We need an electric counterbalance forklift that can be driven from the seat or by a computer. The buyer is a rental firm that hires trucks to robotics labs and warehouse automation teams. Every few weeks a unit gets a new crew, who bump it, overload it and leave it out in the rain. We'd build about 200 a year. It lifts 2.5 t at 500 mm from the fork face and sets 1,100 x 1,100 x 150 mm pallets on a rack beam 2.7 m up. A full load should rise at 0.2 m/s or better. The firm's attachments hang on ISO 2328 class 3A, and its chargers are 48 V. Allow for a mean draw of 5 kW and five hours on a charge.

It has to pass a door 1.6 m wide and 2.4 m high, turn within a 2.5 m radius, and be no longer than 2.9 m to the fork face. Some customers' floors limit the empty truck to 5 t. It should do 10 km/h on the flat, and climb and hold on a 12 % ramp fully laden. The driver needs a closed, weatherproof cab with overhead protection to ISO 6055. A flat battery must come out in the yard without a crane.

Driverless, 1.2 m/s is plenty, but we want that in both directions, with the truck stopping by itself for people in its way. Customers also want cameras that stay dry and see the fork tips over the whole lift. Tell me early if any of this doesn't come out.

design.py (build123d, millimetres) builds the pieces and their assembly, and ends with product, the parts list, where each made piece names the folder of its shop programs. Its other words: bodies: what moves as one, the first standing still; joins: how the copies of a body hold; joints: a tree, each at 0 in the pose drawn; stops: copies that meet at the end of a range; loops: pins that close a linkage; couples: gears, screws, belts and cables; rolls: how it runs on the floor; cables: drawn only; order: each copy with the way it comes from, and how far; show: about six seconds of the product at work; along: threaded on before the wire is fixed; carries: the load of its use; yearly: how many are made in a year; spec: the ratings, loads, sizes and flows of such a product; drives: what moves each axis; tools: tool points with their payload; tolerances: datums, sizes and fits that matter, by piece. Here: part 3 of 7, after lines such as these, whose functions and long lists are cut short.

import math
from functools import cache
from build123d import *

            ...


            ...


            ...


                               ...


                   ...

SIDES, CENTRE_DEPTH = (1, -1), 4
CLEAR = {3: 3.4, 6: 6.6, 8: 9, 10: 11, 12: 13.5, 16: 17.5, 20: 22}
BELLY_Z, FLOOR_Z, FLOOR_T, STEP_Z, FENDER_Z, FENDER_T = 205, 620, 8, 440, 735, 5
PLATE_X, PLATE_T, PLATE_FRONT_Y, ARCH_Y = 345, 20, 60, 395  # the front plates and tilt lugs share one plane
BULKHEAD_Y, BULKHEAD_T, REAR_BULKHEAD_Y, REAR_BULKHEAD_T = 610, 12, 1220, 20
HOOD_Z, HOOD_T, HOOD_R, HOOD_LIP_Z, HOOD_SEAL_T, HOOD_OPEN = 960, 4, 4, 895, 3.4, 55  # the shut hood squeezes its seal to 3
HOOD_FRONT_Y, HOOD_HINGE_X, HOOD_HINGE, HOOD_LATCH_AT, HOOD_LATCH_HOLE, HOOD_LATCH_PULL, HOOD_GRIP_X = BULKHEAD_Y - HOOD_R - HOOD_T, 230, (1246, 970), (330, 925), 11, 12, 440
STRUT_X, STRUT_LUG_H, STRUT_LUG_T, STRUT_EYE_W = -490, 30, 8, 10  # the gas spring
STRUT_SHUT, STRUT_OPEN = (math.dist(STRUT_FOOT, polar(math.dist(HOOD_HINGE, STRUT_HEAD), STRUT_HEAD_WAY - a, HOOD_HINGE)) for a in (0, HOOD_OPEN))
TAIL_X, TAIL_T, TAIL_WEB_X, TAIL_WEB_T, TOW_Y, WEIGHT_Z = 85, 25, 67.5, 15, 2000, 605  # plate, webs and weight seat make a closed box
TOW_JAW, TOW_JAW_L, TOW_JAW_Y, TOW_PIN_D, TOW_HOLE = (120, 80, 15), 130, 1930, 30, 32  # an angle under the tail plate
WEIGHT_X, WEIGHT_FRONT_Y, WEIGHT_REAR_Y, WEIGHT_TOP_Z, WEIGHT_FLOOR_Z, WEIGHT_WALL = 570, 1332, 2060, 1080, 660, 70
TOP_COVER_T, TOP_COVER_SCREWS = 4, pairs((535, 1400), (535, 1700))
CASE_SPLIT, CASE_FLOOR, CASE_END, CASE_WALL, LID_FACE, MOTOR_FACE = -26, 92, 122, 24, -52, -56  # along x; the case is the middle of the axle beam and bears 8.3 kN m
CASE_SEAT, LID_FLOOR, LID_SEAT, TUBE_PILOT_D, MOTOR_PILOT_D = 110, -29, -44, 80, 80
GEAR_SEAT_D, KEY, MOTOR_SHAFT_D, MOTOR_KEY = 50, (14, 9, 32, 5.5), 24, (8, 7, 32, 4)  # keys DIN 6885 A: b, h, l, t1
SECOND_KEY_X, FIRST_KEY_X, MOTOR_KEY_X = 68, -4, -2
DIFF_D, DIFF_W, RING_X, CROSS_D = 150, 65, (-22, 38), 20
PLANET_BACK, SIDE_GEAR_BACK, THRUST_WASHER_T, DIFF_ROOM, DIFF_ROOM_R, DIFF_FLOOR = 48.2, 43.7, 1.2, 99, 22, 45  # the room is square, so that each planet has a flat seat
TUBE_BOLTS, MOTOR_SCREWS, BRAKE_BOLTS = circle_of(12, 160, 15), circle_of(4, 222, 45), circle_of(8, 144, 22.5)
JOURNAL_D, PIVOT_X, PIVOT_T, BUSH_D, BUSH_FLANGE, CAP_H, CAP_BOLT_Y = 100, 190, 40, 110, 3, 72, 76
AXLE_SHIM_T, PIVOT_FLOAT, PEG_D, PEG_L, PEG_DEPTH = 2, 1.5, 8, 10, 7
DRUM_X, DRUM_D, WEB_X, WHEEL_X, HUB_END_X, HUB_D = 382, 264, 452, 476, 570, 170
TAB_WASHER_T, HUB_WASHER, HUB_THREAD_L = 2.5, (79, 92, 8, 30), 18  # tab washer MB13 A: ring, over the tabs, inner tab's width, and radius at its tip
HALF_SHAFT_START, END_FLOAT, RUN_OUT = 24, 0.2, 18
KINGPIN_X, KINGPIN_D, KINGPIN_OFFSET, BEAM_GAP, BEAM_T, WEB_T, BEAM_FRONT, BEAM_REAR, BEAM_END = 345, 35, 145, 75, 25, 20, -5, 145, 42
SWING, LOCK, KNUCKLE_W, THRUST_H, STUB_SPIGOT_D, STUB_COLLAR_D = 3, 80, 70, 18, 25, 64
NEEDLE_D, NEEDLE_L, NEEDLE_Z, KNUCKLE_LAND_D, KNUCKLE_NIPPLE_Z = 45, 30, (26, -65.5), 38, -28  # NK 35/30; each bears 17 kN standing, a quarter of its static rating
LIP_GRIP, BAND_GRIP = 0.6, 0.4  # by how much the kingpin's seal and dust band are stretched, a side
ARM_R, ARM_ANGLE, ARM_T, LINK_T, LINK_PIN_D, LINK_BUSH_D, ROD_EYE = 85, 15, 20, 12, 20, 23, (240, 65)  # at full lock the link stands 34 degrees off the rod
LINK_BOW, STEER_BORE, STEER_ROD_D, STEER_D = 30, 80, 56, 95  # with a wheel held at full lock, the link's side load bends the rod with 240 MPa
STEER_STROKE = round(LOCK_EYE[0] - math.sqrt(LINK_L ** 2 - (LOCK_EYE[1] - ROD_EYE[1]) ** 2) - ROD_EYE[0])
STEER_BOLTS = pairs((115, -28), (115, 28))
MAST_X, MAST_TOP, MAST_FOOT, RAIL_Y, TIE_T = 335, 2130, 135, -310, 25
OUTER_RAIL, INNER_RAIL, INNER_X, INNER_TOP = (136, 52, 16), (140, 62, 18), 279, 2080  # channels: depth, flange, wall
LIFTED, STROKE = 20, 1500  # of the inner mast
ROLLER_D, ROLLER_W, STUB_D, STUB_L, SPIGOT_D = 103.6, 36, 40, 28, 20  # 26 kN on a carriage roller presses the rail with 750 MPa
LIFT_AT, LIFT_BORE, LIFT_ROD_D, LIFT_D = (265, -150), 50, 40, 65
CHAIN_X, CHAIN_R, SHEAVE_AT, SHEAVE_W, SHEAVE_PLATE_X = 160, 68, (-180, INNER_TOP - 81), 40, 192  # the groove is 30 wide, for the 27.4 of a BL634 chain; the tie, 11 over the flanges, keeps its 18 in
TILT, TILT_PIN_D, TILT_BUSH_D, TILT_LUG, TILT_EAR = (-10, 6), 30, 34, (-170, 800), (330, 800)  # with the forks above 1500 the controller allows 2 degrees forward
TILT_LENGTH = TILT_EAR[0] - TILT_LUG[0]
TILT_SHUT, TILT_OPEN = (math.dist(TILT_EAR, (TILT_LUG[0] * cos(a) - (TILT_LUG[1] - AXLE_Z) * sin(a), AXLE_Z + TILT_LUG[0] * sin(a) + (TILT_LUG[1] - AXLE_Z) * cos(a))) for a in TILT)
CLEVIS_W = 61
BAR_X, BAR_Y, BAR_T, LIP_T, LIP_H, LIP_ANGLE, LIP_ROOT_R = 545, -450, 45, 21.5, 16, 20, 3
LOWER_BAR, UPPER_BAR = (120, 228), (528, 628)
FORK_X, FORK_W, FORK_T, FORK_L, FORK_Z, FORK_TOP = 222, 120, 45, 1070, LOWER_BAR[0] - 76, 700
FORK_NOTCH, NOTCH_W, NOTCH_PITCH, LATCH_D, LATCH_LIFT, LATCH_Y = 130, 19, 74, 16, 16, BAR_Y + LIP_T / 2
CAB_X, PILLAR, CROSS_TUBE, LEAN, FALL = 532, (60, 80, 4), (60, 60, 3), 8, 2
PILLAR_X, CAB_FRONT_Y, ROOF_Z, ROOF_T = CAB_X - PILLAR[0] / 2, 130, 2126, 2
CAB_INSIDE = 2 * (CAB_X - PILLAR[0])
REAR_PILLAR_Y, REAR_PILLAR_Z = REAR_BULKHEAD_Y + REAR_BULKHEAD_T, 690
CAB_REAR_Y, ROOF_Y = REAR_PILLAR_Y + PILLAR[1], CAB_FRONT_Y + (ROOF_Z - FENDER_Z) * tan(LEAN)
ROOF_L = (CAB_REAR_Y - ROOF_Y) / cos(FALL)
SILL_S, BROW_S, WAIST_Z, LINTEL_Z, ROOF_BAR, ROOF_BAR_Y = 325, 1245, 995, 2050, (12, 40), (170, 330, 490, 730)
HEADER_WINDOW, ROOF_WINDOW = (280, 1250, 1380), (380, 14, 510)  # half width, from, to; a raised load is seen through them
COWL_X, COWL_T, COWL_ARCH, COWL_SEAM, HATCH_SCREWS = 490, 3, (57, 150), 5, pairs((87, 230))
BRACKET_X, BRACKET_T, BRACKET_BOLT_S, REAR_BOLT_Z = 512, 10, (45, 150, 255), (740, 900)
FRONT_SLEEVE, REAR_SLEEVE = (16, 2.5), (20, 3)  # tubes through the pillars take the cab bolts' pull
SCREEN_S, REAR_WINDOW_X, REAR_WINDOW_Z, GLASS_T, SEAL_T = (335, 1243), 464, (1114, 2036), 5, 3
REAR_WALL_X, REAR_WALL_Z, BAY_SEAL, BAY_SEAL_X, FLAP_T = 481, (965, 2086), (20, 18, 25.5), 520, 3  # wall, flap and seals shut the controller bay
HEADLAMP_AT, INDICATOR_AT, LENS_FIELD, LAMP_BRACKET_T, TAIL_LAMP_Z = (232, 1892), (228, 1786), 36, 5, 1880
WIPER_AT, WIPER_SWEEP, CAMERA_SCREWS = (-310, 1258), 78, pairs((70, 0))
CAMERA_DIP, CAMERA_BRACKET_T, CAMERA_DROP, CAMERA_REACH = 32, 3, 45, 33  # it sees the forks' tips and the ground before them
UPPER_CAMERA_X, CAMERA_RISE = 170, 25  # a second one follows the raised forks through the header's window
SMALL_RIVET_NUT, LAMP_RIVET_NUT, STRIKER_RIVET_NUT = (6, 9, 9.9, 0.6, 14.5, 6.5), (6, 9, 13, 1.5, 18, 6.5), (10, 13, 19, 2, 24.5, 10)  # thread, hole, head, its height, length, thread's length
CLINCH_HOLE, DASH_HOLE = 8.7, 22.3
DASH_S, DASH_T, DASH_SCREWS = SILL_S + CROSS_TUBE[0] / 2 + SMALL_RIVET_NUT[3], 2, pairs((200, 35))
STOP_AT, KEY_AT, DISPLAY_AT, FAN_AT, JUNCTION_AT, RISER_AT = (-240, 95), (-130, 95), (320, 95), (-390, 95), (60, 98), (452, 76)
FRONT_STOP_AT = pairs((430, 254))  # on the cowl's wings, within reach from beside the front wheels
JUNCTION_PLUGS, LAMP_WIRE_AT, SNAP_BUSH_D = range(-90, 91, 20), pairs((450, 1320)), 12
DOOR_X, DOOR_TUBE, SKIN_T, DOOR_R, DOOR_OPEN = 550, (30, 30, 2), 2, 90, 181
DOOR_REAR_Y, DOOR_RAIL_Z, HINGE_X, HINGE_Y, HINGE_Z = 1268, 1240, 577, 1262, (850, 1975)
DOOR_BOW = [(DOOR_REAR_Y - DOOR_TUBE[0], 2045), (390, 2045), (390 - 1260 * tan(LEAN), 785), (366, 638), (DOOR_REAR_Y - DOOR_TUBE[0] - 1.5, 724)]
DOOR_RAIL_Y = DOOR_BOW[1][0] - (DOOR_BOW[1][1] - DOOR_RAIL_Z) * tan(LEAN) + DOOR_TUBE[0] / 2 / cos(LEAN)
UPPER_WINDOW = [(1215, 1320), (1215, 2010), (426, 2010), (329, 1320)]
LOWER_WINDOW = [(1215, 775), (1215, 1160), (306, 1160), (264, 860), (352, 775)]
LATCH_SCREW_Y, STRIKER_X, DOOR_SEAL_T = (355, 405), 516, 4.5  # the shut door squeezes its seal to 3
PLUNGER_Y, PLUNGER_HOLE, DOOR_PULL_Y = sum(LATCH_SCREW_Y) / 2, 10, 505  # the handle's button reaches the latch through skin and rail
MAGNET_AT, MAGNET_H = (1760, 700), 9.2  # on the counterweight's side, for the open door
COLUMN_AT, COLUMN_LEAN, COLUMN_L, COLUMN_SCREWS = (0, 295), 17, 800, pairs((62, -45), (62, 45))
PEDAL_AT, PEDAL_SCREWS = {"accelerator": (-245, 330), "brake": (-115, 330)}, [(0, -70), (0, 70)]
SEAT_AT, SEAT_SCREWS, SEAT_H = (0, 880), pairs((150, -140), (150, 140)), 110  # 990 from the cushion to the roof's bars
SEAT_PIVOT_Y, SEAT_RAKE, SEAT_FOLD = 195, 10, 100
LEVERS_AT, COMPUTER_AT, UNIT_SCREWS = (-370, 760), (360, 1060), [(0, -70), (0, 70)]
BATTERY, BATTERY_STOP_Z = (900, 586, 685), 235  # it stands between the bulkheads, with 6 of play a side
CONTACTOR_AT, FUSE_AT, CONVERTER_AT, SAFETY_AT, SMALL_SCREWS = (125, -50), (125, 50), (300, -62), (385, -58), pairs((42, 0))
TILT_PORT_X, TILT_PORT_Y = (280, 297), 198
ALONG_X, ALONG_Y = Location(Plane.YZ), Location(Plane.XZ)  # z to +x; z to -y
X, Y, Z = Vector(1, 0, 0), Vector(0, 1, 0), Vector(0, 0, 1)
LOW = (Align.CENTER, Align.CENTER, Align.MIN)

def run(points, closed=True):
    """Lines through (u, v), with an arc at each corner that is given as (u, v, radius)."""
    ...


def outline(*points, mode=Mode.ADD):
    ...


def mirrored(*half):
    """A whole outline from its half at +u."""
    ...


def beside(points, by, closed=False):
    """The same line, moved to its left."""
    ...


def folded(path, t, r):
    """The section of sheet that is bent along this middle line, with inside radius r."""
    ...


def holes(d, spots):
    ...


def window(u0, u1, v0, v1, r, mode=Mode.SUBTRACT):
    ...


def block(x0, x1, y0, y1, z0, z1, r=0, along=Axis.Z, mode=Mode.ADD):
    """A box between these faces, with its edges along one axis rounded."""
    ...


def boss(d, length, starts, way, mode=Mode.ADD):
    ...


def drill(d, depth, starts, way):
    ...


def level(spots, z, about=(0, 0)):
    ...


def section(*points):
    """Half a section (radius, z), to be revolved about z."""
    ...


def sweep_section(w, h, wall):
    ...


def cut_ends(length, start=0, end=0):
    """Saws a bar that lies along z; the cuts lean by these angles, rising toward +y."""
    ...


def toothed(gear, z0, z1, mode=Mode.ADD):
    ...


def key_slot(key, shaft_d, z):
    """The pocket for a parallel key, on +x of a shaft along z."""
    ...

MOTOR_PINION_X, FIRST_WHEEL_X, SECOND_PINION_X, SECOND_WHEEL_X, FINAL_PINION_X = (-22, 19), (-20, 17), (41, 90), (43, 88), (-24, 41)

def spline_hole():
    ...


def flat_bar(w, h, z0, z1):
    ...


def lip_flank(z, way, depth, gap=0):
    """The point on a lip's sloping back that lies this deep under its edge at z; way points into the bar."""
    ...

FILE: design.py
# Cab

def tube(size, length, start=0, end=0):
    with BuildPart() as piece:
        extrude(Pos(0, 0, -20) * sweep_section(*size), length + 40)
        cut_ends(length, start, end)
    return piece.part


HALF_PILLAR = PILLAR[1] / 2
PILLAR_FOOT = HALF_PILLAR * tan(LEAN)  # s of the front pillar's axis at the fender
FRONT_PILLAR_L = (ROOF_Z - FENDER_Z) / cos(LEAN) + HALF_PILLAR * tan(LEAN - FALL) - PILLAR_FOOT
REAR_PILLAR_L = ROOF_Z - (REAR_PILLAR_Y + HALF_PILLAR - ROOF_Y) * tan(FALL) - REAR_PILLAR_Z
ROOF_RAIL_START = PILLAR[1] / cos(LEAN - FALL) - HALF_PILLAR * tan(LEAN - FALL)
ROOF_RAIL_L = (REAR_PILLAR_Y - ROOF_Y) / cos(FALL) + HALF_PILLAR * tan(FALL) - ROOF_RAIL_START
STRIKER_S = (DOOR_RAIL_Z - FENDER_Z + (PILLAR[1] + 30) * sin(LEAN)) / cos(LEAN)


def front_pillar(side):
    with BuildPart() as pillar:
        add(tube(PILLAR, FRONT_PILLAR_L, LEAN, LEAN - FALL))
        drill(FRONT_SLEEVE[0], PILLAR[1], [(side * (BRACKET_X - PILLAR_X), -HALF_PILLAR, s - PILLAR_FOOT) for s in BRACKET_BOLT_S], Y)
        drill(STRIKER_RIVET_NUT[1], PILLAR[2], [(side * (STRIKER_X - PILLAR_X), HALF_PILLAR, STRIKER_S - PILLAR_FOOT)], -Y)
    return pillar.part


def make_left_front_pillar():
    return front_pillar(1)


def make_right_front_pillar():
    return front_pillar(-1)


def sleeve(d, wall):
    with BuildPart() as tube:
        Cylinder(d / 2, PILLAR[1], align=LOW)
        drill(d - 2 * wall, PILLAR[1], [(0, 0, 0)], Z)
    return tube.part


def make_front_sleeve():
    return sleeve(*FRONT_SLEEVE)


def make_rear_sleeve():
    return sleeve(*REAR_SLEEVE)


def make_rear_pillar():
    with BuildPart() as pillar:
        add(tube(PILLAR, REAR_PILLAR_L, 0, -FALL))
        drill(REAR_SLEEVE[0], PILLAR[1], [(0, -HALF_PILLAR, z - REAR_PILLAR_Z) for z in REAR_BOLT_Z], Y)
        drill(LAMP_RIVET_NUT[1], PILLAR[2], [(0, HALF_PILLAR, TAIL_LAMP_Z - REAR_PILLAR_Z + v) for _, v in UNIT_SCREWS], -Y)
        drill(12, PILLAR[2], [(0, HALF_PILLAR, TAIL_LAMP_Z - REAR_PILLAR_Z)], -Y)  # the tail lamp's lead
    return pillar.part


def make_roof_rail():
    return tube(PILLAR, ROOF_RAIL_L, FALL - LEAN, FALL)


def make_rear_cross_tube():
    return tube(CROSS_TUBE, CAB_INSIDE)


def make_sill_tube():
    with BuildPart() as sill:
        add(tube(CROSS_TUBE, CAB_INSIDE))
        drill(SMALL_RIVET_NUT[1], CROSS_TUBE[2], [(n - CROSS_TUBE[0] / 2, CROSS_TUBE[1] / 2, CAB_INSIDE / 2 + x) for x, n in DASH_SCREWS], -Y)
    return sill.part


def make_brow_tube():
    with BuildPart() as brow:
        add(tube(CROSS_TUBE, CAB_INSIDE))
        drill(SMALL_RIVET_NUT[1], CROSS_TUBE[2], [(CROSS_TUBE[0] / 2, 0, CAB_INSIDE / 2 + at + x) for at in (0, UPPER_CAMERA_X) for x, _ in CAMERA_SCREWS], -X)
        drill(16.5, CROSS_TUBE[0], [(-CROSS_TUBE[0] / 2, WIPER_AT[1] - BROW_S, CAB_INSIDE / 2 + WIPER_AT[0])], X)
    return brow.part


CAMERA_WINGS = (CAMERA_DIP + LEAN, CAMERA_RISE - LEAN)  # the upper bracket is turned over


def camera_seat(wing):
    return Pos(0, CAMERA_BRACKET_T / 2, -CAMERA_DROP) * Rot(wing, 0, 0) * Pos(0, -CAMERA_REACH, -CAMERA_BRACKET_T / 2)


def camera_bracket(wing):  # on the back of the brow tube
    t, seat = CAMERA_BRACKET_T, camera_seat(wing)
    with BuildPart() as bracket:
        with BuildSketch(Plane.YZ):
            folded([(t / 2, 16), (t / 2, -CAMERA_DROP), polar(CAMERA_REACH + 18, 180 + wing, (t / 2, -CAMERA_DROP))], t, t)
        extrude(amount=CAMERA_SCREWS[0][0] + 14, both=True)
        drill(CLEAR[6], t, level(CAMERA_SCREWS, 0), Y)
        drill(CLEAR[6], t, [place.position for place in spread([seat], CAMERA_SCREWS)], Plane(seat).z_dir)
    return bracket.part


def make_camera_bracket():
    return camera_bracket(CAMERA_WINGS[0])


def make_upper_camera_bracket():
    return camera_bracket(CAMERA_WINGS[1])


def pane_opening(half_width, low, high, mode=Mode.SUBTRACT):
    """What a glazing frame of these sizes leaves open."""
    window(24 - half_width, half_width - 24, low + 26, high - 26, 20, mode)


def make_rear_wall():
    with BuildPart() as wall:
        with BuildSketch(Plane.XZ):
            window(-REAR_WALL_X, REAR_WALL_X, *REAR_WALL_Z, 3, Mode.ADD)
            pane_opening(REAR_WINDOW_X, *REAR_WINDOW_Z)
        extrude(amount=-SKIN_T)
    return wall.part


def make_bay_seal():  # a wedge, for the counterweight's draft, which squeezes it by 4.5
    t, foot, top = BAY_SEAL
    with BuildPart() as seal:
        with BuildSketch(Plane.YZ):
            outline((0, REAR_PILLAR_Z), (foot, REAR_PILLAR_Z), (top, WEIGHT_TOP_Z), (0, WEIGHT_TOP_Z))
        extrude(amount=t / 2, both=True)
    return seal.part


def make_roof_bar():  # under the window the gaps are 150 at most, as ISO 6055 asks
    return flat_bar(*ROOF_BAR, 0, CAB_INSIDE)


def make_roof():
    with BuildPart() as roof:
        with BuildSketch(Plane.YZ):
            folded([(-14, -22), (-14, ROOF_T / 2), (ROOF_L + 14, ROOF_T / 2), (ROOF_L + 14, -22)], ROOF_T, 3)
        extrude(amount=CAB_X + 6, both=True)
        with BuildSketch():
            pane_opening(*ROOF_WINDOW, Mode.ADD)
        extrude(amount=ROOF_T, mode=Mode.SUBTRACT)
    return roof.part


def make_header():
    with BuildPart() as header:
        with BuildSketch(Plane.XZ):
            window(-CAB_X, CAB_X, BROW_S, (ROOF_Z - FENDER_Z) / cos(LEAN) - 2, 3, Mode.ADD)
            pane_opening(*HEADER_WINDOW)
            holes(16.5, [WIPER_AT])
            holes(SNAP_BUSH_D, LAMP_WIRE_AT)
        extrude(amount=COWL_T)
    return header.part


def cowl_side(s):
    """One side's edge of the seam over a tilt cylinder, down round its arch."""
    return (PLATE_X + s * COWL_SEAM / 2, SILL_S - 18), (PLATE_X + s * COWL_SEAM / 2, COWL_ARCH[1]), (PLATE_X + s * COWL_ARCH[0], COWL_ARCH[1], 30)


def make_cowl():
    with BuildPart() as cowl:
        with BuildSketch(Plane.XZ):
            outline(*mirrored((PLATE_X - COWL_ARCH[0], -104, 5), *reversed(cowl_side(-1))))
            window(-70, 70, 165, 265, 15)
            holes(CLINCH_HOLE, HATCH_SCREWS)
        extrude(amount=COWL_T)
    return cowl.part


def make_cowl_wing():  # turned round, it fits the other side
    with BuildPart() as wing:
        with BuildSketch(Plane.XZ):
            outline(*cowl_side(1), (PLATE_X + COWL_ARCH[0], 2), (COWL_X, 2), (COWL_X, SILL_S - 18))
            holes(DASH_HOLE, FRONT_STOP_AT[:1])
        extrude(amount=COWL_T / 2, both=True)
    return wing.part


def make_cowl_hatch():
    with BuildPart() as hatch:
        with BuildSketch(Plane.XZ):
            window(-115, 115, 140, 290, 8, Mode.ADD)
            holes(CLEAR[6], HATCH_SCREWS)
        extrude(amount=SKIN_T)
    return hatch.part


def make_dash():
    with BuildPart() as dash:
        with BuildSketch(Plane.YZ):
            folded([(12, DASH_T / 2), (140, DASH_T / 2), (140, -70)], DASH_T, 6)
        extrude(amount=CAB_INSIDE / 2 - 4, both=True)
        drill(CLEAR[6], DASH_T, level(DASH_SCREWS, 0) + [p for at in (DISPLAY_AT, FAN_AT, JUNCTION_AT) for p in level(SMALL_SCREWS, 0, at)], Z)
        drill(DASH_HOLE, DASH_T, level([STOP_AT, KEY_AT, DISPLAY_AT, FAN_AT, RISER_AT], 0), Z)
    return dash.part


def make_lamp_bracket():
    with BuildPart() as bracket:
        with BuildSketch(Plane.YZ):
            outline((208, 1765, 12), (308, 1765, 5), (334, 1950, 5), (208, 1950, 12))
            holes(CLEAR[8], [HEADLAMP_AT, INDICATOR_AT])
        extrude(amount=LAMP_BRACKET_T / 2, both=True)
    return bracket.part


HINGE_BRACKET_L = round(HINGE_X + 10 - 20 * tan(DOOR_OPEN - 180) - CAB_X, 1)  # its end stops the open door


def make_hinge_bracket():
    return flat_bar(10, 50, 0, HINGE_BRACKET_L)


def make_door_bow():
    w, h, wall = DOOR_TUBE
    path = run([DOOR_BOW[0], *[(*p, DOOR_R) for p in DOOR_BOW[1:-1]], DOOR_BOW[-1]], closed=False)
    with BuildPart() as bow:
        sweep(Plane((*DOOR_BOW[0], 0), x_dir=Y, z_dir=-X) * sweep_section(w, h, wall), path)
    return bow.part


DOOR_Z = (DOOR_BOW[-1][1] - 12, DOOR_BOW[0][1] + DOOR_TUBE[0] / 2)


def make_door_stile():
    return tube(DOOR_TUBE, DOOR_Z[1] - DOOR_Z[0])


def make_door_rail():
    with BuildPart() as rail:
        add(tube(DOOR_TUBE, DOOR_BOW[0][0] - DOOR_RAIL_Y, -LEAN))
        drill(CLEAR[6], DOOR_TUBE[0], [(-DOOR_TUBE[0] / 2, 0, y - DOOR_RAIL_Y) for y in LATCH_SCREW_Y], X)
        drill(PLUNGER_HOLE, DOOR_TUBE[0], [(-DOOR_TUBE[0] / 2, 0, PLUNGER_Y - DOOR_RAIL_Y)], X)
    return rail.part


def make_door_skin():
    edge = beside(DOOR_BOW, -DOOR_TUBE[0] / 2)
    with BuildPart() as skin:
        with BuildSketch(Plane.YZ):
            outline((DOOR_REAR_Y, DOOR_Z[1]), *[(*p, DOOR_R + DOOR_TUBE[0] / 2) for p in edge[1:-1]], (DOOR_REAR_Y, DOOR_Z[0]))
            for corners in (UPPER_WINDOW, LOWER_WINDOW):
                outline(*[(*p, 60) for p in corners], mode=Mode.SUBTRACT)
            holes(CLEAR[6], [(y, DOOR_RAIL_Z) for y in LATCH_SCREW_Y])
            holes(PLUNGER_HOLE, [(PLUNGER_Y, DOOR_RAIL_Z)])
        extrude(amount=SKIN_T / 2, both=True)
    return skin.part


# Standard parts

def hexagon(af, z0, z1):
    with BuildPart() as prism:
        with BuildSketch(Plane.XY.offset(z0)):
            RegularPolygon(af / 2, 6, major_radius=False)
        extrude(amount=z1 - z0)
    return prism.part


HEXAGON = {3: (5.5, 2, 2.4), 6: (10, 4, 5.2), 8: (13, 5.3, 6.8), 10: (16, 6.4, 8.4), 12: (18, 7.5, 10.8), 16: (24, 10, 14.8), 20: (30, 12.5, 18)}  # across flats, head, nut


@cache
def make_bolt(d, length):  # ISO 4017
    with BuildPart() as bolt:
        add(hexagon(HEXAGON[d][0], 0, HEXAGON[d][1]))
        boss(d, length, [(0, 0, 0)], -Z)
    return bolt.part


@cache
def make_cap_screw(d, length):  # ISO 4762
    head, key = {3: (5.5, 2.5), 6: (10, 5), 8: (13, 6), 10: (16, 8), 12: (18, 10)}[d]
    with BuildPart() as screw:
        Cylinder(head / 2, d, align=LOW)
        add(hexagon(key, 0.45 * d, d), mode=Mode.SUBTRACT)
        boss(d, length, [(0, 0, 0)], -Z)
    return screw.part


@cache
def make_button_screw(d, length):  # ISO 7380
    r, high = 0.875 * d, 0.55 * d
    with BuildPart() as screw:
        revolve(section((0, -length), (d / 2, -length), (d / 2, 0), (r, 0), (r, 0.2 * high), (0.75 * r, 0.7 * high), (0.45 * r, high), (0, high)), Axis.Z)
        add(hexagon({6: 4, 8: 5}[d], 0.35 * high, high), mode=Mode.SUBTRACT)
    return screw.part


@cache
def make_nut(d):  # ISO 4032
    with BuildPart() as nut:
        add(hexagon(HEXAGON[d][0], 0, HEXAGON[d][2]))
        drill(d, HEXAGON[d][2], [(0, 0, 0)], Z)
    return nut.part


def make_set_screw(d, length):  # ISO 4026; it hangs from z = 0
    with BuildPart() as screw:
        revolve(section((0, -length), (0.44 * d, -length), (d / 2, 0.06 * d - length), (d / 2, 0), (0, 0)), Axis.Z)
        add(hexagon(d / 2, -0.78 * d, 0), mode=Mode.SUBTRACT)
    return screw.part


@cache
def make_ring(bore, outside, height, z0=0):
    with BuildPart() as ring:
        with BuildSketch(Plane.XY.offset(z0)):
            Circle(outside / 2)
            if bore:
                holes(bore, [(0, 0)])
        extrude(amount=height)
    return ring.part


def make_circlip(groove_d, width, t):  # DIN 471
    with BuildPart() as clip:
        add(make_ring(groove_d, groove_d + 2 * width, t))
        block(-1.5, 1.5, -groove_d, 0, 0, t, mode=Mode.SUBTRACT)
    return clip.part


def make_key(b, h, length, _):  # DIN 6885 A
    with BuildPart() as key:
        extrude(key_slot((b, h, length, 0), 0, 0), h)
    return key.part


def make_slotted_nut(d, _, outside, height):  # DIN 981
    with BuildPart() as nut:
        add(make_ring(d, outside, height))
        with PolarLocations(outside / 2, 4):
            Box(0.08 * outside, 0.1 * outside, height, align=LOW, mode=Mode.SUBTRACT)
    return nut.part


def make_tab_washer(nut, ring_d, outside, tab_w, tab_r):  # DIN 5406; its inner tab lies in the keyway, and one outer tab is bent into a slot of the nut
    t, slot_r, half = TAB_WASHER_T, 0.46 * nut[2], 0.04 * nut[2]
    with BuildPart() as washer:
        with BuildSketch():
            Circle(ring_d / 2)
            with PolarLocations(0, 12, start_angle=360 / 13, angular_range=360 * 12 / 13):
                Rectangle(outside / 2, 2 * half, align=(Align.MIN, Align.CENTER))
            holes(nut[0] + 0.2, [(0, 0)])
        extrude(amount=t)
        block(tab_r, slot_r + t, -tab_w / 2, tab_w / 2, 0, t)
        block(slot_r + 0.1, slot_r + t, -half, half, t, t + 5)
    return washer.part


def raceway(size, z):
    return size[1] / 2 - 0.2 * (size[1] - size[0]) + z * tan(15)


@cache
def make_cup(size):  # a taper roller bearing's outer ring, its back on z = 0
    with BuildPart() as cup:
        revolve(section((raceway(size, 0), 0), (size[1] / 2, 0), (size[1] / 2, size[4]), (raceway(size, size[4]), size[4])), Axis.Z)
    return cup.part


@cache
def make_cone(size):  # its inner ring with the rollers
    d, outside, width, ring = size[:4]
    rib, low, high = d / 2 + 0.2 * (outside - d), width - ring + 1.5, width - 2.5
    with BuildPart() as cone:
        revolve(section((d / 2, width - ring), (d / 2 + 3, width - ring), (d / 2 + 3, low), (raceway(size, low) - 0.04, low), (raceway(size, high) - 0.04, high), (rib, high), (rib, width), (d / 2, width)), Axis.Z)
    return cone.part


def make_shaft_seal(shaft, outside, width):
    with BuildPart() as seal:
        revolve(section((shaft / 2 + 1, 0), (outside / 2, 0), (outside / 2, width), (outside / 2 - 2, width), (outside / 2 - 2, 2), (shaft / 2 + 3, 2), (shaft / 2 + 3, width - 2), (shaft / 2, width - 2), (shaft / 2, width - 4)), Axis.Z)
    return seal.part

def make_kingpin_seal():  # its lip is drawn free, and the pin spreads it
    pin, top = KINGPIN_D / 2, NEEDLE_Z[1] - 0.1
    with BuildPart() as seal:
        revolve(section((pin - LIP_GRIP, top - 4), (NEEDLE_D / 2, top - 4), (NEEDLE_D / 2, top), (pin + 0.5, top), (pin - LIP_GRIP, top - 2.5)), Axis.Z)
    return seal.part


def make_dust_band():  # stretched over the thrust bearing's lower ring
    ring = THRUST_BALL_BEARING_OD / 2
    with BuildPart() as band:
        revolve(section((ring - BAND_GRIP, 0), (ring + 2, 0), (ring + 2, THRUST_H - 1), (ring, THRUST_H - 1), (ring, 6), (ring - BAND_GRIP, 5)), Axis.Z)
    return band.part


def make_cap(d, depth, t):
    with BuildPart() as cap:
        Cylinder(d / 2, depth, align=LOW)
        fillet(cap.edges().sort_by(Axis.Z)[-1], t + 1)
        drill(d - 2 * t, depth - t, [(0, 0, 0)], Z)
    return cap.part


def make_oil_plug():  # DIN 906
    with BuildPart() as plug:
        boss(20, 10, [(0, 0, 0)], -Z)
        add(hexagon(10, -5, 0), mode=Mode.SUBTRACT)
    return plug.part


def make_breather():
    with BuildPart() as breather:
        boss(20, 20, [(0, 0, 2)], -Z)
        add(hexagon(22, 2, 9))
        boss(16, 9, [(0, 0, 9)], Z)
    return breather.part


def make_half_bush():
    bore, half = (JOURNAL_D + 0.15) / 2, PIVOT_T / 2 + 0.1
    with BuildPart() as shell:
        revolve(section((bore, -half - BUSH_FLANGE), (60, -half - BUSH_FLANGE), (60, -half), (BUSH_D / 2, -half), (BUSH_D / 2, half), (60, half), (60, half + BUSH_FLANGE), (bore, half + BUSH_FLANGE),
                        (bore, 3), (bore + 1.2, 2), (bore + 1.2, -2), (bore, -3)), Axis.Z, 180)
        drill(PEG_D + 0.3, BUSH_D, [(0, 0, 0)], Y)
    return shell.part


def make_spring_pin(d, length):  # ISO 8752
    with BuildPart() as pin:
        add(make_ring(d - 3, d, length))
        block(-0.5, 0.5, 0, d, 0, length, mode=Mode.SUBTRACT)
    return pin.part


# Bought units of the running gear

def make_tyre(d, width, rim_d, lugs):
    r, w, bead = d / 2, width / 2, rim_d / 2
    with BuildPart() as tyre:
        revolve(section((bead, -w + 20), (bead + 20, -w + 20), (bead + 20, -w + 12), (bead + 0.5 * (r - bead), -w, 120), (r, -w + 6, 22),
                        (r, w - 6, 22), (bead + 0.5 * (r - bead), w, 120), (bead + 20, w - 12), (bead + 20, w - 20), (bead, w - 20)), Axis.Z)
        for s in SIDES:
            with PolarLocations(r, lugs, start_angle=90 / lugs * (2 + s)):
                with Locations((0, 0, s * 0.7 * w)):
                    Box(30, 16, 0.8 * w, mode=Mode.SUBTRACT)
    return tyre.part


def make_rim(width, rim_d, disc_z, disc_t, hub_d, bolts, bolt_d):
    r, w = rim_d / 2, width / 2 - 20
    with BuildPart() as rim:
        revolve(section((r - 6, -w - 7), (r + 20, -w - 7), (r + 20, -w), (r, -w), (r, w), (r + 20, w), (r + 20, w + 7), (r - 6, w + 7), (r - 6, disc_z + disc_t),
                        (hub_d / 2 + 0.2, disc_z + disc_t), (hub_d / 2 + 0.2, disc_z), (r - 6, disc_z)), Axis.Z)
        drill(CLEAR[bolt_d], disc_t, level(bolts, disc_z), Z)
    return rim.part


def make_drum_brake():  # backing plate, two shoes, wheel cylinder and anchor
    shoe = DRUM_D / 2 - 0.5
    with BuildPart() as brake:
        add(make_ring(JOURNAL_D + 0.5, DRUM_D + 30, 5))
        for turn in (-70, 110):
            revolve(Rot(0, 0, turn) * section((shoe - 9, 13), (shoe, 13), (shoe, 73), (shoe - 9, 73), (shoe - 9, 46), (shoe - 40, 46), (shoe - 40, 40), (shoe - 9, 40)), Axis.Z, 140)
        for y in (100, -100):
            boss(34, 96, [(-48, y, 43)], X)
            block(-16, 16, y - 14, y + 14, 5, 43)
        drill(CLEAR[12], 5, level(BRAKE_BOLTS, 0), Z)
    return brake.part


def make_side_gear():
    with BuildPart() as gear:
        revolve(section((0, 20), (28, 20), (43, 30.5), (43, SIDE_GEAR_BACK), (28.95, SIDE_GEAR_BACK), (28.95, 57.5), (0, 57.5)), Axis.Z)
        toothed(spline_hole(), HALF_SHAFT_START - END_FLOAT, 57.5, Mode.SUBTRACT)
    return gear.part


def make_planet_gear():
    with BuildPart() as gear:
        revolve(section((CROSS_D / 2, 28), (19.4, 28), (29.9, 43), (26, PLANET_BACK), (CROSS_D / 2, PLANET_BACK)), Axis.Z)
    return gear.part


def make_differential_cross():
    with BuildPart() as cross:
        Box(36, 36, 30)
        for way in (X, Y):
            boss(CROSS_D - 0.06, DIFF_D - 2, [way * (1 - DIFF_D / 2)], way)
    return cross.part


def make_traction_motor():  # z runs from its flange to its brake
    with BuildPart() as motor:
        revolve(section((16, -8), (MOTOR_PILOT_D / 2 - 0.03, -8), (MOTOR_PILOT_D / 2 - 0.03, 0), (124, 0), (124, 14), (100, 14), (100, 203), (98, 205), (98, 263, 6), (30, 263), (30, 270, 4), (0, 270),
                        (0, 200), (16, 200), (16, 185), (62, 185), (62, 25), (16, 25)), Axis.Z)
        block(-45, 45, 90, 128, 90, 190, 6, Axis.Y)
        drill(CLEAR[10], 14, level(MOTOR_SCREWS, 0), Z)
    return motor.part


def make_traction_rotor():  # z is the truck's x
    r = MOTOR_SHAFT_D / 2
    with BuildPart() as rotor:
        revolve(section((0, MOTOR_FACE - 199.8), (15.96, MOTOR_FACE - 199.8), (15.96, MOTOR_FACE - 184.8), (61.5, MOTOR_FACE - 184.8), (61.5, MOTOR_FACE - 25.2), (15.96, MOTOR_FACE - 25.2),
                        (15.96, MOTOR_PINION_X[0]), (r, MOTOR_PINION_X[0]), (r, MOTOR_PINION_X[1]), (0, MOTOR_PINION_X[1])), Axis.Z)
        extrude(key_slot(MOTOR_KEY, MOTOR_SHAFT_D, MOTOR_KEY_X), MOTOR_KEY[1], mode=Mode.SUBTRACT)
    return rotor.part


STEER_FOOT_Y = BEAM_FRONT + WEB_T - ROD_EYE[1]


def make_steering_barrel():
    half, end = STEER_STROKE + 15, STEER_BOLTS[0][0] + 15
    with BuildPart() as barrel:
        boss(STEER_D, 2 * end, [(-end, 0, 0)], X)
        for s in SIDES:
            block(*sorted((s * (end - 30), s * end)), STEER_FOOT_Y, 0, -44, 44)
        drill(STEER_BORE, 2 * half, [(-half, 0, 0)], X)
        drill(STEER_ROD_D, 2 * end, [(-end, 0, 0)], X)
        drill(16, 24, [(x, STEER_FOOT_Y, z) for x, z in STEER_BOLTS], Y)
    return barrel.part


def make_steering_rod():
    reach = ROD_EYE[0]
    with BuildPart() as rod:
        boss(STEER_ROD_D - 0.1, 2 * reach - 46, [(23 - reach, 0, 0)], X)
        boss(STEER_BORE - 0.1, 30, [(-15, 0, 0)], X)
        with BuildSketch():
            SlotCenterToCenter(2 * reach, 36)
            with Locations(*pairs((reach, 0))):
                Circle(20)
            holes(LINK_BUSH_D, pairs((reach, 0)))
        extrude(amount=ARM_T / 2, both=True)
    return rod.part


TOW_CLIP_Z = -TAIL_T - TOW_JAW[1] - 10


def make_tow_pin():
    r, end = TOW_PIN_D / 2, TOW_CLIP_Z - 15
    with BuildPart() as pin:
        revolve(section((0, end), (r - 4, end), (r, end + 8), (r, 0), (25, 0), (25, 10), (8, 14), (8, 40), (18, 46), (18, 56, 6), (0, 56)), Axis.Z)
        drill(R_CLIP_D + 0.5, TOW_PIN_D, [(-r, 0, TOW_CLIP_Z)], X)
    return pin.part


# Bought units of the mast

def clevis(z, way):
    """A fork end about a pin along x at this height; its shank lies toward way."""
    with BuildPart() as end:
        boss(60, CLEVIS_W, [(-CLEVIS_W / 2, 0, z)], X)
        block(-CLEVIS_W / 2, CLEVIS_W / 2, -30, 30, *sorted((z, z + way * 62)))
        block(-PLATE_T / 2 - 0.5, PLATE_T / 2 + 0.5, -30, 30, *sorted((z - way * 30, z + way * 46)), mode=Mode.SUBTRACT)
        drill(TILT_PIN_D, CLEVIS_W, [(-CLEVIS_W / 2, 0, z)], X)
    return end.part


TILT_BASE, TILT_PISTON = 75, 40


def make_tilt_barrel():
    with BuildPart() as barrel:
        add(clevis(0, 1))
        boss(84, 240, [(0, 0, 56)], Z)
        block(-75, -30, -25, 25, TILT_EAR[0] - TILT_PORT_Y - 20, TILT_EAR[0] - TILT_PORT_Y + 20, 5, Axis.X)  # lock valve and ports
        drill(70, TILT_PISTON + TILT_OPEN - TILT_SHUT, [(0, 0, TILT_BASE)], Z)
        drill(35, 240, [(0, 0, TILT_BASE)], Z)
    return barrel.part


def make_tilt_rod():
    piston = TILT_BASE + TILT_LENGTH - TILT_SHUT
    with BuildPart() as rod:
        add(clevis(TILT_LENGTH, -1))
        boss(69.9, TILT_PISTON, [(0, 0, piston)], Z)
        boss(34.9, TILT_LENGTH - 55 - piston, [(0, 0, piston)], Z)
    return rod.part


LIFT_BASE, LIFT_PISTON = MAST_FOOT + 45, 50


def make_lift_barrel():
    with BuildPart() as barrel:
        boss(LIFT_D, LIFT_BASE - MAST_FOOT + LIFT_PISTON + STROKE + 70, [(0, 0, MAST_FOOT)], Z)
        drill(LIFT_BORE, LIFT_PISTON + STROKE, [(0, 0, LIFT_BASE)], Z)
        drill(LIFT_ROD_D, INNER_TOP, [(0, 0, LIFT_BASE)], Z)
        drill(16, 30, [(0, 0, MAST_FOOT)], Z)
    return barrel.part


def make_lift_rod():
    piston = LIFT_BASE + LIFTED
    with BuildPart() as rod:
        boss(LIFT_BORE - 0.1, LIFT_PISTON, [(0, 0, piston)], Z)
        boss(LIFT_ROD_D - 0.1, INNER_TOP - piston, [(0, 0, piston)], Z)
        drill(16, 30, [(0, 0, INNER_TOP)], -Z)
    return rod.part


def make_race(width):  # the inner ring of a roller or sheave, with its balls
    with BuildPart() as race:
        revolve(section((STUB_D / 2, 0), (28, 0), (28, 7), (36, 7), (36, width - 7), (28, width - 7), (28, width), (STUB_D / 2, width)), Axis.Z)
    return race.part


def race_room(width):
    return (30, width), (30, width - 6.95), (36.04, width - 6.95), (36.04, 6.95), (30, 6.95), (30, 0)


def make_roller():
    with BuildPart() as roller:
        revolve(section((ROLLER_D / 2, 0, 1.5), (ROLLER_D / 2, ROLLER_W, 1.5), *race_room(ROLLER_W - 1)), Axis.Z)
    return roller.part


def make_sheave():
    seat = CHAIN_R - 9
    with BuildPart() as sheave:
        revolve(section((CHAIN_R + 2, 0), (CHAIN_R + 2, 4), (seat, 5), (seat, SHEAVE_W - 5), (CHAIN_R + 2, SHEAVE_W - 4), (CHAIN_R + 2, SHEAVE_W), *race_room(SHEAVE_W)), Axis.Z)
    return sheave.part


ANCHOR_H, ANCHOR_THREAD, ANCHOR_PIN_Z = 110, (62, -62), -55  # each takes up 47 and lets out 13; a chain's two make good 3 % of wear


def make_chain_anchor():  # z = 0 is the top of the plate that holds it
    top, end = ANCHOR_THREAD
    with BuildPart() as anchor:
        boss(16, top - end + 2, [(0, 0, end)], Z)
        block(-13, 13, -10, 10, top + 2, ANCHOR_H, 5, Axis.X)
        boss(8, 30, [(-15, 0, ANCHOR_H - 12)], X)
        drill(4, 16, [(0, -8, ANCHOR_PIN_Z)], Y)
    return anchor.part


def make_split_pin():  # ISO 1234, 4 x 25; its eye stands on z = 0, and its legs are bent apart behind the anchor
    with BuildPart() as pin:
        boss(3.6, 25, [(0, 0, 0)], -Z)
        with Locations(Pos(0, 0, 3.4) * ALONG_Y):
            Torus(2.6, 0.95)
        boss(3.6, 1, [(0, 0, 0)], Z)
    return pin.part


WIRE_EYE_L = 18


def make_wire_eye():  # hangs from z = 0
    with BuildPart() as eye:
        boss(6, 10, [(0, 0, 0)], Z)
        add(hexagon(10, -5, 0))
        block(-2, 2, -5, 5, -WIRE_EYE_L, -5)
        drill(4, 4, [(-2, 0, 5 - WIRE_EYE_L)], X)
    return eye.part


def make_fork():  # forged, with its hooks welded on
    back, blade = BAR_Y - 0.1, FORK_Z + FORK_T
    face, hook, top, foot = back - FORK_T, BAR_Y + BAR_T - 1, UPPER_BAR[1] + 0.1, LOWER_BAR[0] - 1.5
    with BuildPart() as fork:
        with BuildSketch(Plane.YZ):
            outline((face - FORK_L, blade, 3), (face, blade, 22), (face, FORK_TOP, 10), (hook, FORK_TOP, 10), (hook, top - 14, 3), (*lip_flank(top, -1, 14, 0.3), 3), lip_flank(top, -1, 0, 0.3), (back, top, 3),
                    (back, foot, 3), lip_flank(foot, 1, 0, 1), (*lip_flank(foot, 1, 15, 1), 3), (hook, foot + 15, 3), (hook, foot - 24, 6), (back, foot - 30), (back, FORK_Z, 40),
                    (face - FORK_L / 2, FORK_Z), (face - FORK_L, blade - 12, 3))
        extrude(amount=FORK_W / 2, both=True)
        drill(LATCH_D + 0.4, FORK_TOP - top, [(0, LATCH_Y, FORK_TOP)], -Z)
    return fork.part


def make_latch_pin():  # its tapered end finds the notch
    r, end = LATCH_D / 2, UPPER_BAR[1] - FORK_TOP - LATCH_LIFT + 1
    with BuildPart() as pin:
        revolve(section((0, end), (r - 2.5, end), (r, end + 5), (r, 0), (11, 0), (11, 12), (14, 16), (14, 26, 4), (0, 26)), Axis.Z)
    return pin.part


# Bought units of the cab

def make_pane(half_width, low, high):
    with BuildPart() as pane:
        with BuildSketch(Plane.XZ.offset(SEAL_T)):
            window(6 - half_width, half_width - 6, low + 6, high - 6, 20, Mode.ADD)
        extrude(amount=GLASS_T)
    return pane.part


def make_pane_seal(half_width, low, high):
    with BuildPart() as seal:
        with BuildSketch(Plane.XZ):
            window(-half_width, half_width, low, high, 10, Mode.ADD)
            pane_opening(half_width, low, high)
        extrude(amount=SEAL_T)
    return seal.part


def make_door_pane(corners):
    with BuildPart() as pane:
        with BuildSketch(Plane.YZ):
            outline(*[(*p, 72) for p in beside(corners, -12, closed=True)])
        extrude(amount=GLASS_T / 2, both=True)
    return pane.part


def make_door_seal():
    return flat_bar(DOOR_SEAL_T, 12, 100, 1240)


def make_door_latch():  # x = 0 is the door's inner face
    with BuildPart() as latch:
        block(-30, 0, DOOR_RAIL_Y + 8, LATCH_SCREW_Y[1] + 20, -35, 35, 8, Axis.X)
        block(-30, -8, DOOR_RAIL_Y + 8, DOOR_RAIL_Y + 38, -10, 10, mode=Mode.SUBTRACT)
        block(-40, -30, PLUNGER_Y - 10, PLUNGER_Y + 10, -45, 45, 5, Axis.X)  # the inside release
        drill(CLEAR[6], 30, [(0, y, 0) for y in LATCH_SCREW_Y], -X)
    return latch.part


def make_door_handle():  # x = 0 is the door's outer face
    with BuildPart() as handle:
        block(0, 26, LATCH_SCREW_Y[0] - 14, LATCH_SCREW_Y[1] + 90, -13, 13, 8)
        block(-20, 16, LATCH_SCREW_Y[1] + 12, LATCH_SCREW_Y[1] + 120, -13, 13, 5, mode=Mode.SUBTRACT)
        boss(20, 5, [(26, PLUNGER_Y, 0)], X)
        boss(PLUNGER_HOLE - 2, SKIN_T + DOOR_TUBE[0], [(0, PLUNGER_Y, 0)], -X)
        drill(6, 14, [(0, y, 0) for y in LATCH_SCREW_Y], X)
    return handle.part


def make_door_magnet():
    with BuildPart() as magnet:
        revolve(section((0, -14), (4, -14), (4, 0), (21.5, 0), (21.5, MAGNET_H, 2), (0, MAGNET_H)), Axis.Z)
    return magnet.part


def make_rivet_nut(d, hole, head, head_t, length, thread_l):  # its head lies on z = 0
    with BuildPart() as nut:
        revolve(section((d / 2, head_t - length), (hole / 2, head_t - length), (hole / 2, 0), (head / 2, 0), (head / 2, head_t), (0.58 * d, head_t),
                        (0.58 * d, head_t - length + thread_l), (d / 2, head_t - length + thread_l)), Axis.Z)
    return nut.part


def make_clinch_nut():  # M6
    with BuildPart() as nut:
        revolve(section((3, -0.9), (CLINCH_HOLE / 2, -0.9), (CLINCH_HOLE / 2, 0), (5.5, 0), (5.5, 4), (3, 4)), Axis.Z)
    return nut.part


def make_striker():
    with BuildPart() as striker:
        boss(10, 61, [(0, 0, -25)], Z)
        add(hexagon(16, 0, 5))
    return striker.part


def make_lamp_body(width, height):  # turned over, it fits the other side
    with BuildPart() as lamp:
        block(-width / 2, width / 2, -25, 28, -height / 2, height / 2, 12, Axis.Y)
        drill(8, 14, [(width / 2, 0, 0)], -X)
    return lamp.part


def make_snap_bush(hole, bore, panel):
    r = hole / 2
    with BuildPart() as bush:
        revolve(section((bore / 2, 1.6), (r + 1.5, 1.6), (r + 1.5, 0), (r, 0), (r, -panel), (r + 0.4, -panel), (r - 0.5, -panel - 4), (bore / 2, -panel - 4)), Axis.Z)
    return bush.part


def make_lamp_lens(width, height):
    with BuildPart() as lens:
        block(2 - width / 2, width / 2 - 2, -36, -25, 2 - height / 2, height / 2 - 2, 11, Axis.Y)
        fillet(lens.faces().sort_by(Axis.Y)[0].edges(), 6)
        with BuildSketch(Plane.XZ.offset(36)):
            with GridLocations(0, LENS_FIELD, 1, (height - 16) // LENS_FIELD):
                RectangleRounded(width - 30, LENS_FIELD - 6, 8)
        extrude(amount=2)
    return lens.part


def flanged_unit(width, length, height, r, screws, d):
    """A box on a foot 4 thick, with ears for its screws."""
    with BuildPart() as unit:
        block(-width / 2, width / 2, -length / 2, length / 2, 0, height, r)
        reach = [max(abs(p[k]) for p in screws) + 1.5 * d for k in (0, 1)]
        block(-reach[0], reach[0], -reach[1], reach[1], 0, 4, d / 2)
        drill(CLEAR[d], 4, level(screws, 0), Z)
    return unit.part


def tapped_unit(width, length, height, r, screws):
    """A box that is screwed on from under its foot."""
    with BuildPart() as unit:
        block(-width / 2, width / 2, -length / 2, length / 2, 0, height, r)
        drill(6, 12, level(screws, 0), Z)
    return unit.part


def make_tail_lamp():
    return flanged_unit(40, 120, 34, 10, UNIT_SCREWS, 6)


def make_wiper_motor():  # z runs forward along its spindle, from the back of the brow tube
    with BuildPart() as motor:
        boss(80, 36, [(0, 0, 0)], -Z)
        block(-42, 42, -160, -30, -56, 0, 12, Axis.Y)
        boss(16, CROSS_TUBE[0] + 21, [(0, 0, 0)], Z)
        boss(10, CROSS_TUBE[0] + 35, [(0, 0, 0)], Z)
    return motor.part


def make_wiper_arm():  # z = 0 is the cab's front
    with BuildPart() as arm:
        boss(26, 16, [(0, 0, 21)], Z)
        block(-5, 5, -540, 0, 27, 35)
        block(-4, 4, -540, -500, 14, 30)
        block(-5, 5, -740, -300, SEAL_T + GLASS_T + 0.5, 18)
        drill(10, 14, [(0, 0, 21)], Z)
    return arm.part


def make_camera():
    with BuildPart() as camera:
        add(flanged_unit(120, 36, 40, 6, CAMERA_SCREWS, 6))
        boss(22, 6, [(x, 18, 22) for x in (-38, 0, 38)], Y)
    return camera.part


def make_display():
    with BuildPart() as display:
        add(tapped_unit(190, 70, 80, 8, SMALL_SCREWS))
        split(bisect_by=Plane((0, 35, 20), z_dir=(0, 1, 0.9)), keep=Keep.BOTTOM)
    return display.part


def make_junction_box():
    with BuildPart() as box:
        add(tapped_unit(210, 60, 44, 6, SMALL_SCREWS))
        boss(17, 12, [(x, 0, 44) for x in JUNCTION_PLUGS], Z)
    return box.part


def make_cab_fan():
    with BuildPart() as fan:
        boss(150, 50, [(0, -25, 135)], Y)
        fillet(fan.edges().filter_by(GeomType.CIRCLE), 14)
        boss(60, 40, [(0, -50, 135)], Y)
        block(-10, 10, -8, 8, 16, 70)
        add(tapped_unit(110, 50, 16, 10, SMALL_SCREWS))
    return fan.part


COLUMN = Pos(0, 0, 10) * Rot(-COLUMN_LEAN, 0, 0)


def make_steering_column():  # hydrostatic unit at the foot, servo motor above it
    with BuildPart() as column:
        add(COLUMN * revolve(section((0, 0), (42, 0), (42, 190, 10), (30, 220), (30, 480), (50, 540, 20), (50, COLUMN_L - 30, 15), (30, COLUMN_L), (0, COLUMN_L)), Axis.Z, mode=Mode.PRIVATE))
        add(COLUMN * Solid.make_cylinder(32, 130, Plane((0, 58, 230))))
        for d, length, x in ((10, 150, 0), (22, 50, 130)):  # the direction lever
            add(COLUMN * Solid.make_cylinder(d / 2, length, Plane((x, 30, COLUMN_L - 70), z_dir=X)))
        split(bisect_by=Plane.XY, keep=Keep.TOP)
        block(-76, 76, -60, 60, 0, 10, 10)
        add(COLUMN * Solid.make_cylinder(10, 120, Plane((0, 0, COLUMN_L - 120))), mode=Mode.SUBTRACT)
        add(COLUMN * Solid.make_cylinder(16, 12, Plane((0, 0, COLUMN_L - 120))), mode=Mode.SUBTRACT)
        drill(CLEAR[8], 10, level(COLUMN_SCREWS, 0), Z)
    return column.part


def make_steering_wheel():  # z = 0 is the column's top
    with BuildPart() as wheel:
        revolve(section((0, -119.9), (15.9, -119.9), (15.9, -108.1), (9.95, -108.1), (9.95, 2), (38, 2), (44, 66, 8), (0, 66)), Axis.Z)
        revolve(section((136, 38, 12), (164, 38, 12), (164, 68, 12), (136, 68, 12)), Axis.Z)
        for a in (90, 200, 340):
            add(Rot(0, 0, a) * Pos(88, 0, 53) * Box(110, 26, 5, mode=Mode.PRIVATE))
        add(Pos(*polar(150, -50), 60) * revolve(section((0, 0), (7, 0), (7, 26), (23, 30, 6), (23, 62, 14), (0, 62)), Axis.Z, mode=Mode.PRIVATE))
    return wheel.part


def make_pedal(width):
    with BuildPart() as pedal:
        add(flanged_unit(44, 110, 36, 5, PEDAL_SCREWS, 8))
        with BuildSketch(Plane.YZ):
            outline((52, 30), (52, 46), (-50, 130, 4), (-58, 120, 4), (36, 30))
        extrude(amount=width / 2, both=True)
    return pedal.part


ACTUATOR_L = 70


def make_brake_pedal():  # master cylinder and actuator hang through the floor
    with BuildPart() as pedal:
        add(make_pedal(70))
        boss(40, ACTUATOR_L, [(0, 0, 0)], -Z)
    return pedal.part


def make_seat():
    rest = lambda y: (y, SEAT_H - (y - SEAT_PIVOT_Y) * tan(SEAT_RAKE))
    with BuildPart() as seat:
        block(-190, 190, -190, 200, 0, 30, 25)
        with BuildPart() as cushion:
            block(-240, 240, -250, 190, 25, SEAT_H, 70)
            fillet(cushion.faces().sort_by(Axis.Z)[-1].edges(), 40)
        with BuildSketch(Plane.YZ):
            outline((170, 0), (290, 0), rest(290), rest(270), (270, 20), (170, 20))
        extrude(amount=250, both=True)
        for s in SIDES:
            block(*sorted((s * 240, s * 250)), 175, 215, 0, SEAT_H + 20, 10, Axis.X)
        drill(20.2, 500, [(-250, SEAT_PIVOT_Y, SEAT_H)], X)
        drill(8, 18, level(SEAT_SCREWS, 0), Z)
    return seat.part


def make_seat_back():  # it is folded onto the cushion before the hood is raised
    with BuildPart() as back:
        with BuildSketch(Plane((0, SEAT_PIVOT_Y, SEAT_H), x_dir=X, z_dir=(0, -cos(SEAT_RAKE), sin(SEAT_RAKE)))):
            outline(*mirrored((235, 0), (235, 280, 200), (170, 470, 80)))
        extrude(amount=-105)
        boss(20, 500, [(-250, SEAT_PIVOT_Y, SEAT_H)], X)
    return back.part


def make_lever_console():
    with BuildPart() as console:
        add(tapped_unit(130, 260, 190, 30, UNIT_SCREWS))
        for x in (-30, 30):
            with Locations((x, -80, 190)):
                Cone(18, 7, 25, align=LOW)
                Cylinder(6, 55, align=LOW)
                with Locations((0, 0, 62)):
                    Sphere(15)
    return console.part


def make_computer():
    with BuildPart() as computer:
        add(tapped_unit(180, 240, 80, 6, UNIT_SCREWS))
        with Locations((0, 0, 80)):
            with GridLocations(16, 0, 10, 1):
                Box(8, 240, 30, mode=Mode.SUBTRACT)
    return computer.part


def make_key_switch():
    with BuildPart() as switch:
        revolve(section((0, -45), (9.5, -45), (9.5, -13), (11, -13), (11, 0), (14.75, 0), (14.75, 11, 1.2), (0, 11)), Axis.Z)
        block(-11, 11, -1.5, 1.5, 11, 36, 4, Axis.Y)
    return switch.part


def make_hood_seal():  # hangs from z = 0
    with BuildPart() as seal:
        with BuildSketch():
            window(-CAB_X, CAB_X, BULKHEAD_Y, REAR_BULKHEAD_Y + 14, 2, Mode.ADD)
            window(12 - CAB_X, CAB_X - 12, BULKHEAD_Y + 12, REAR_BULKHEAD_Y + 2, 2)
        extrude(amount=-HOOD_SEAL_T)
    return seal.part


def make_hood_latch():  # z runs forward from the hood's lip
    return make_ring(10.2, 22, 30)


def make_hood_bolt():
    end = HOOD_FRONT_Y - BULKHEAD_Y - HOOD_LATCH_PULL + 2
    with BuildPart() as bolt:
        revolve(section((0, end), (3.5, end), (5, end + 3), (5, 30), (8, 30), (8, 38), (15, 42), (15, 52, 4), (0, 52)), Axis.Z)
    return bolt.part


STRUT_NECK, STRUT_GLAND, STRUT_GLAND_L = 24, 265, 12  # from the tube's eye


def strut_eye(z, way):
    with BuildPart() as eye:
        boss(16, STRUT_EYE_W, [(-STRUT_EYE_W / 2, 0, z)], X)
        boss(10, STRUT_NECK + 2, [(0, 0, z)], way)
        drill(8.1, STRUT_EYE_W, [(-STRUT_EYE_W / 2, 0, z)], X)
    return eye.part


def make_strut_tube():  # z runs from the rod's eye
    with BuildPart() as tube:
        add(strut_eye(STRUT_SHUT, -Z))
        boss(22, STRUT_GLAND + STRUT_GLAND_L - STRUT_NECK, [(0, 0, STRUT_SHUT - STRUT_NECK)], -Z)
        drill(19, STRUT_GLAND - 38, [(0, 0, STRUT_SHUT - STRUT_GLAND)], Z)
        drill(10.1, STRUT_GLAND_L, [(0, 0, STRUT_SHUT - STRUT_GLAND)], -Z)
    return tube.part


def make_strut_rod():  # its piston meets the gland when the hood is fully open
    piston, foot = STRUT_OPEN - STRUT_GLAND, STRUT_LUG_H + 5
    with BuildPart() as rod:
        add(strut_eye(0, Z))
        boss(10, piston - STRUT_NECK, [(0, 0, STRUT_NECK)], Z)
        boss(18.9, 12, [(0, 0, piston)], Z)
        boss(28, 6, [(0, 0, foot)], Z)
        add(make_ring(25, 28, piston - STRUT_GLAND_L - 1 - foot, foot))  # the locking tube then springs aside under the gland, until a thumb presses it back
    return rod.part


def make_shoulder_screw():  # ISO 7379, 8 x 12; its shoulder stands on z = 0
    with BuildPart() as screw:
        revolve(section((0, -11), (3, -11), (3, 0), (4, 0), (4, 12), (6.5, 12), (6.5, 17.5), (0, 17.5)), Axis.Z)
        add(hexagon(4, 14, 17.5), mode=Mode.SUBTRACT)
    return screw.part


def make_rain_flap():
    wall, cover = CAB_REAR_Y + SKIN_T + FLAP_T / 2, WEIGHT_TOP_Z + TOP_COVER_T + FLAP_T / 2
    with BuildPart() as flap:
        with BuildSketch(Plane.YZ):
            folded([(wall, REAR_WINDOW_Z[0] - 2), (wall, cover + 8), (1364, cover)], FLAP_T, 3)
        extrude(amount=CAB_X, both=True)
    return flap.part


def make_horn():
    with BuildPart() as horn:
        revolve(section((0, -10), (4, -10), (4, 0), (20, 0), (20, 16), (45, 20), (45, 30, 3), (14, 38), (0, 38)), Axis.Z)
    return horn.part


def make_beacon():
    with BuildPart() as beacon:
        revolve(section((0, 0), (58, 0), (58, 36), (50, 38), (46, 120, 24), (0, 120)), Axis.Z)
        drill(6, 10, level(SMALL_SCREWS, 0), Z)
    return beacon.part


def make_scanner():
    with BuildPart() as scanner:
        add(flanged_unit(64, 70, 48, 10, SMALL_SCREWS, 6))
        revolve(section((0, 48), (26, 48), (32, 78), (32, 84), (0, 84)), Axis.Z)
    return scanner.part


# Bought units of the supply

CELL_GRID, CELL_TOP = (6, 4), BATTERY[2] - 45


def make_battery_tray():
    w, d, h = BATTERY
    with BuildPart() as tray:
        block(-w / 2, w / 2, -d / 2, d / 2, 0, h, 8)
        block(6 - w / 2, w / 2 - 6, 6 - d / 2, d / 2 - 6, 6, h, mode=Mode.SUBTRACT)
        drill(26, w, [(-w / 2, y, h - 24) for y in (-170, 170)], X)
    return tray.part


def make_charging_socket():
    with BuildPart() as socket:
        block(-45, 45, -85, 85, 0, 12, 8)
        block(-40, 40, -58, 58, 12, 48, 6)
        drill(6, 10, level(UNIT_SCREWS, 0), Z)
    return socket.part


def make_battery_cells():
    w, d = BATTERY[0] - 12, BATTERY[1] - 12
    (across, along) = CELL_GRID
    xs, ys = ([(k + 0.5 - n / 2) * size / n for k in range(n)] for size, n in ((w, across), (d, along)))
    with BuildPart() as cells:
        block(-w / 2, w / 2, -d / 2, d / 2, 6, CELL_TOP - 12)
        with Locations(*[(x, y, CELL_TOP - 12) for x in xs for y in ys]):
            Box(w / across - 4, d / along - 4, 12, align=LOW)
            Cylinder(16, 30, align=LOW)
        with Locations(*[((a + b) / 2, y + 42 * (-1) ** k, CELL_TOP) for k, (a, b) in enumerate(zip(xs, xs[1:])) for y in ys]):
            Box(110, 22, 14, align=LOW)
        boss(20, 36, level(pairs((400, ys[-1] - 42)), CELL_TOP), Z)
    return cells.part


CONNECTOR_H, CONNECTOR_TOP = 95, 105


def make_battery_socket():  # z runs from the bulkhead, and x upward
    with BuildPart() as socket:
        add(flanged_unit(64, 56, CONNECTOR_H, 4, SMALL_SCREWS, 6))
        block(2, 32, -20, 20, 36, CONNECTOR_H - 6, mode=Mode.SUBTRACT)
    return socket.part
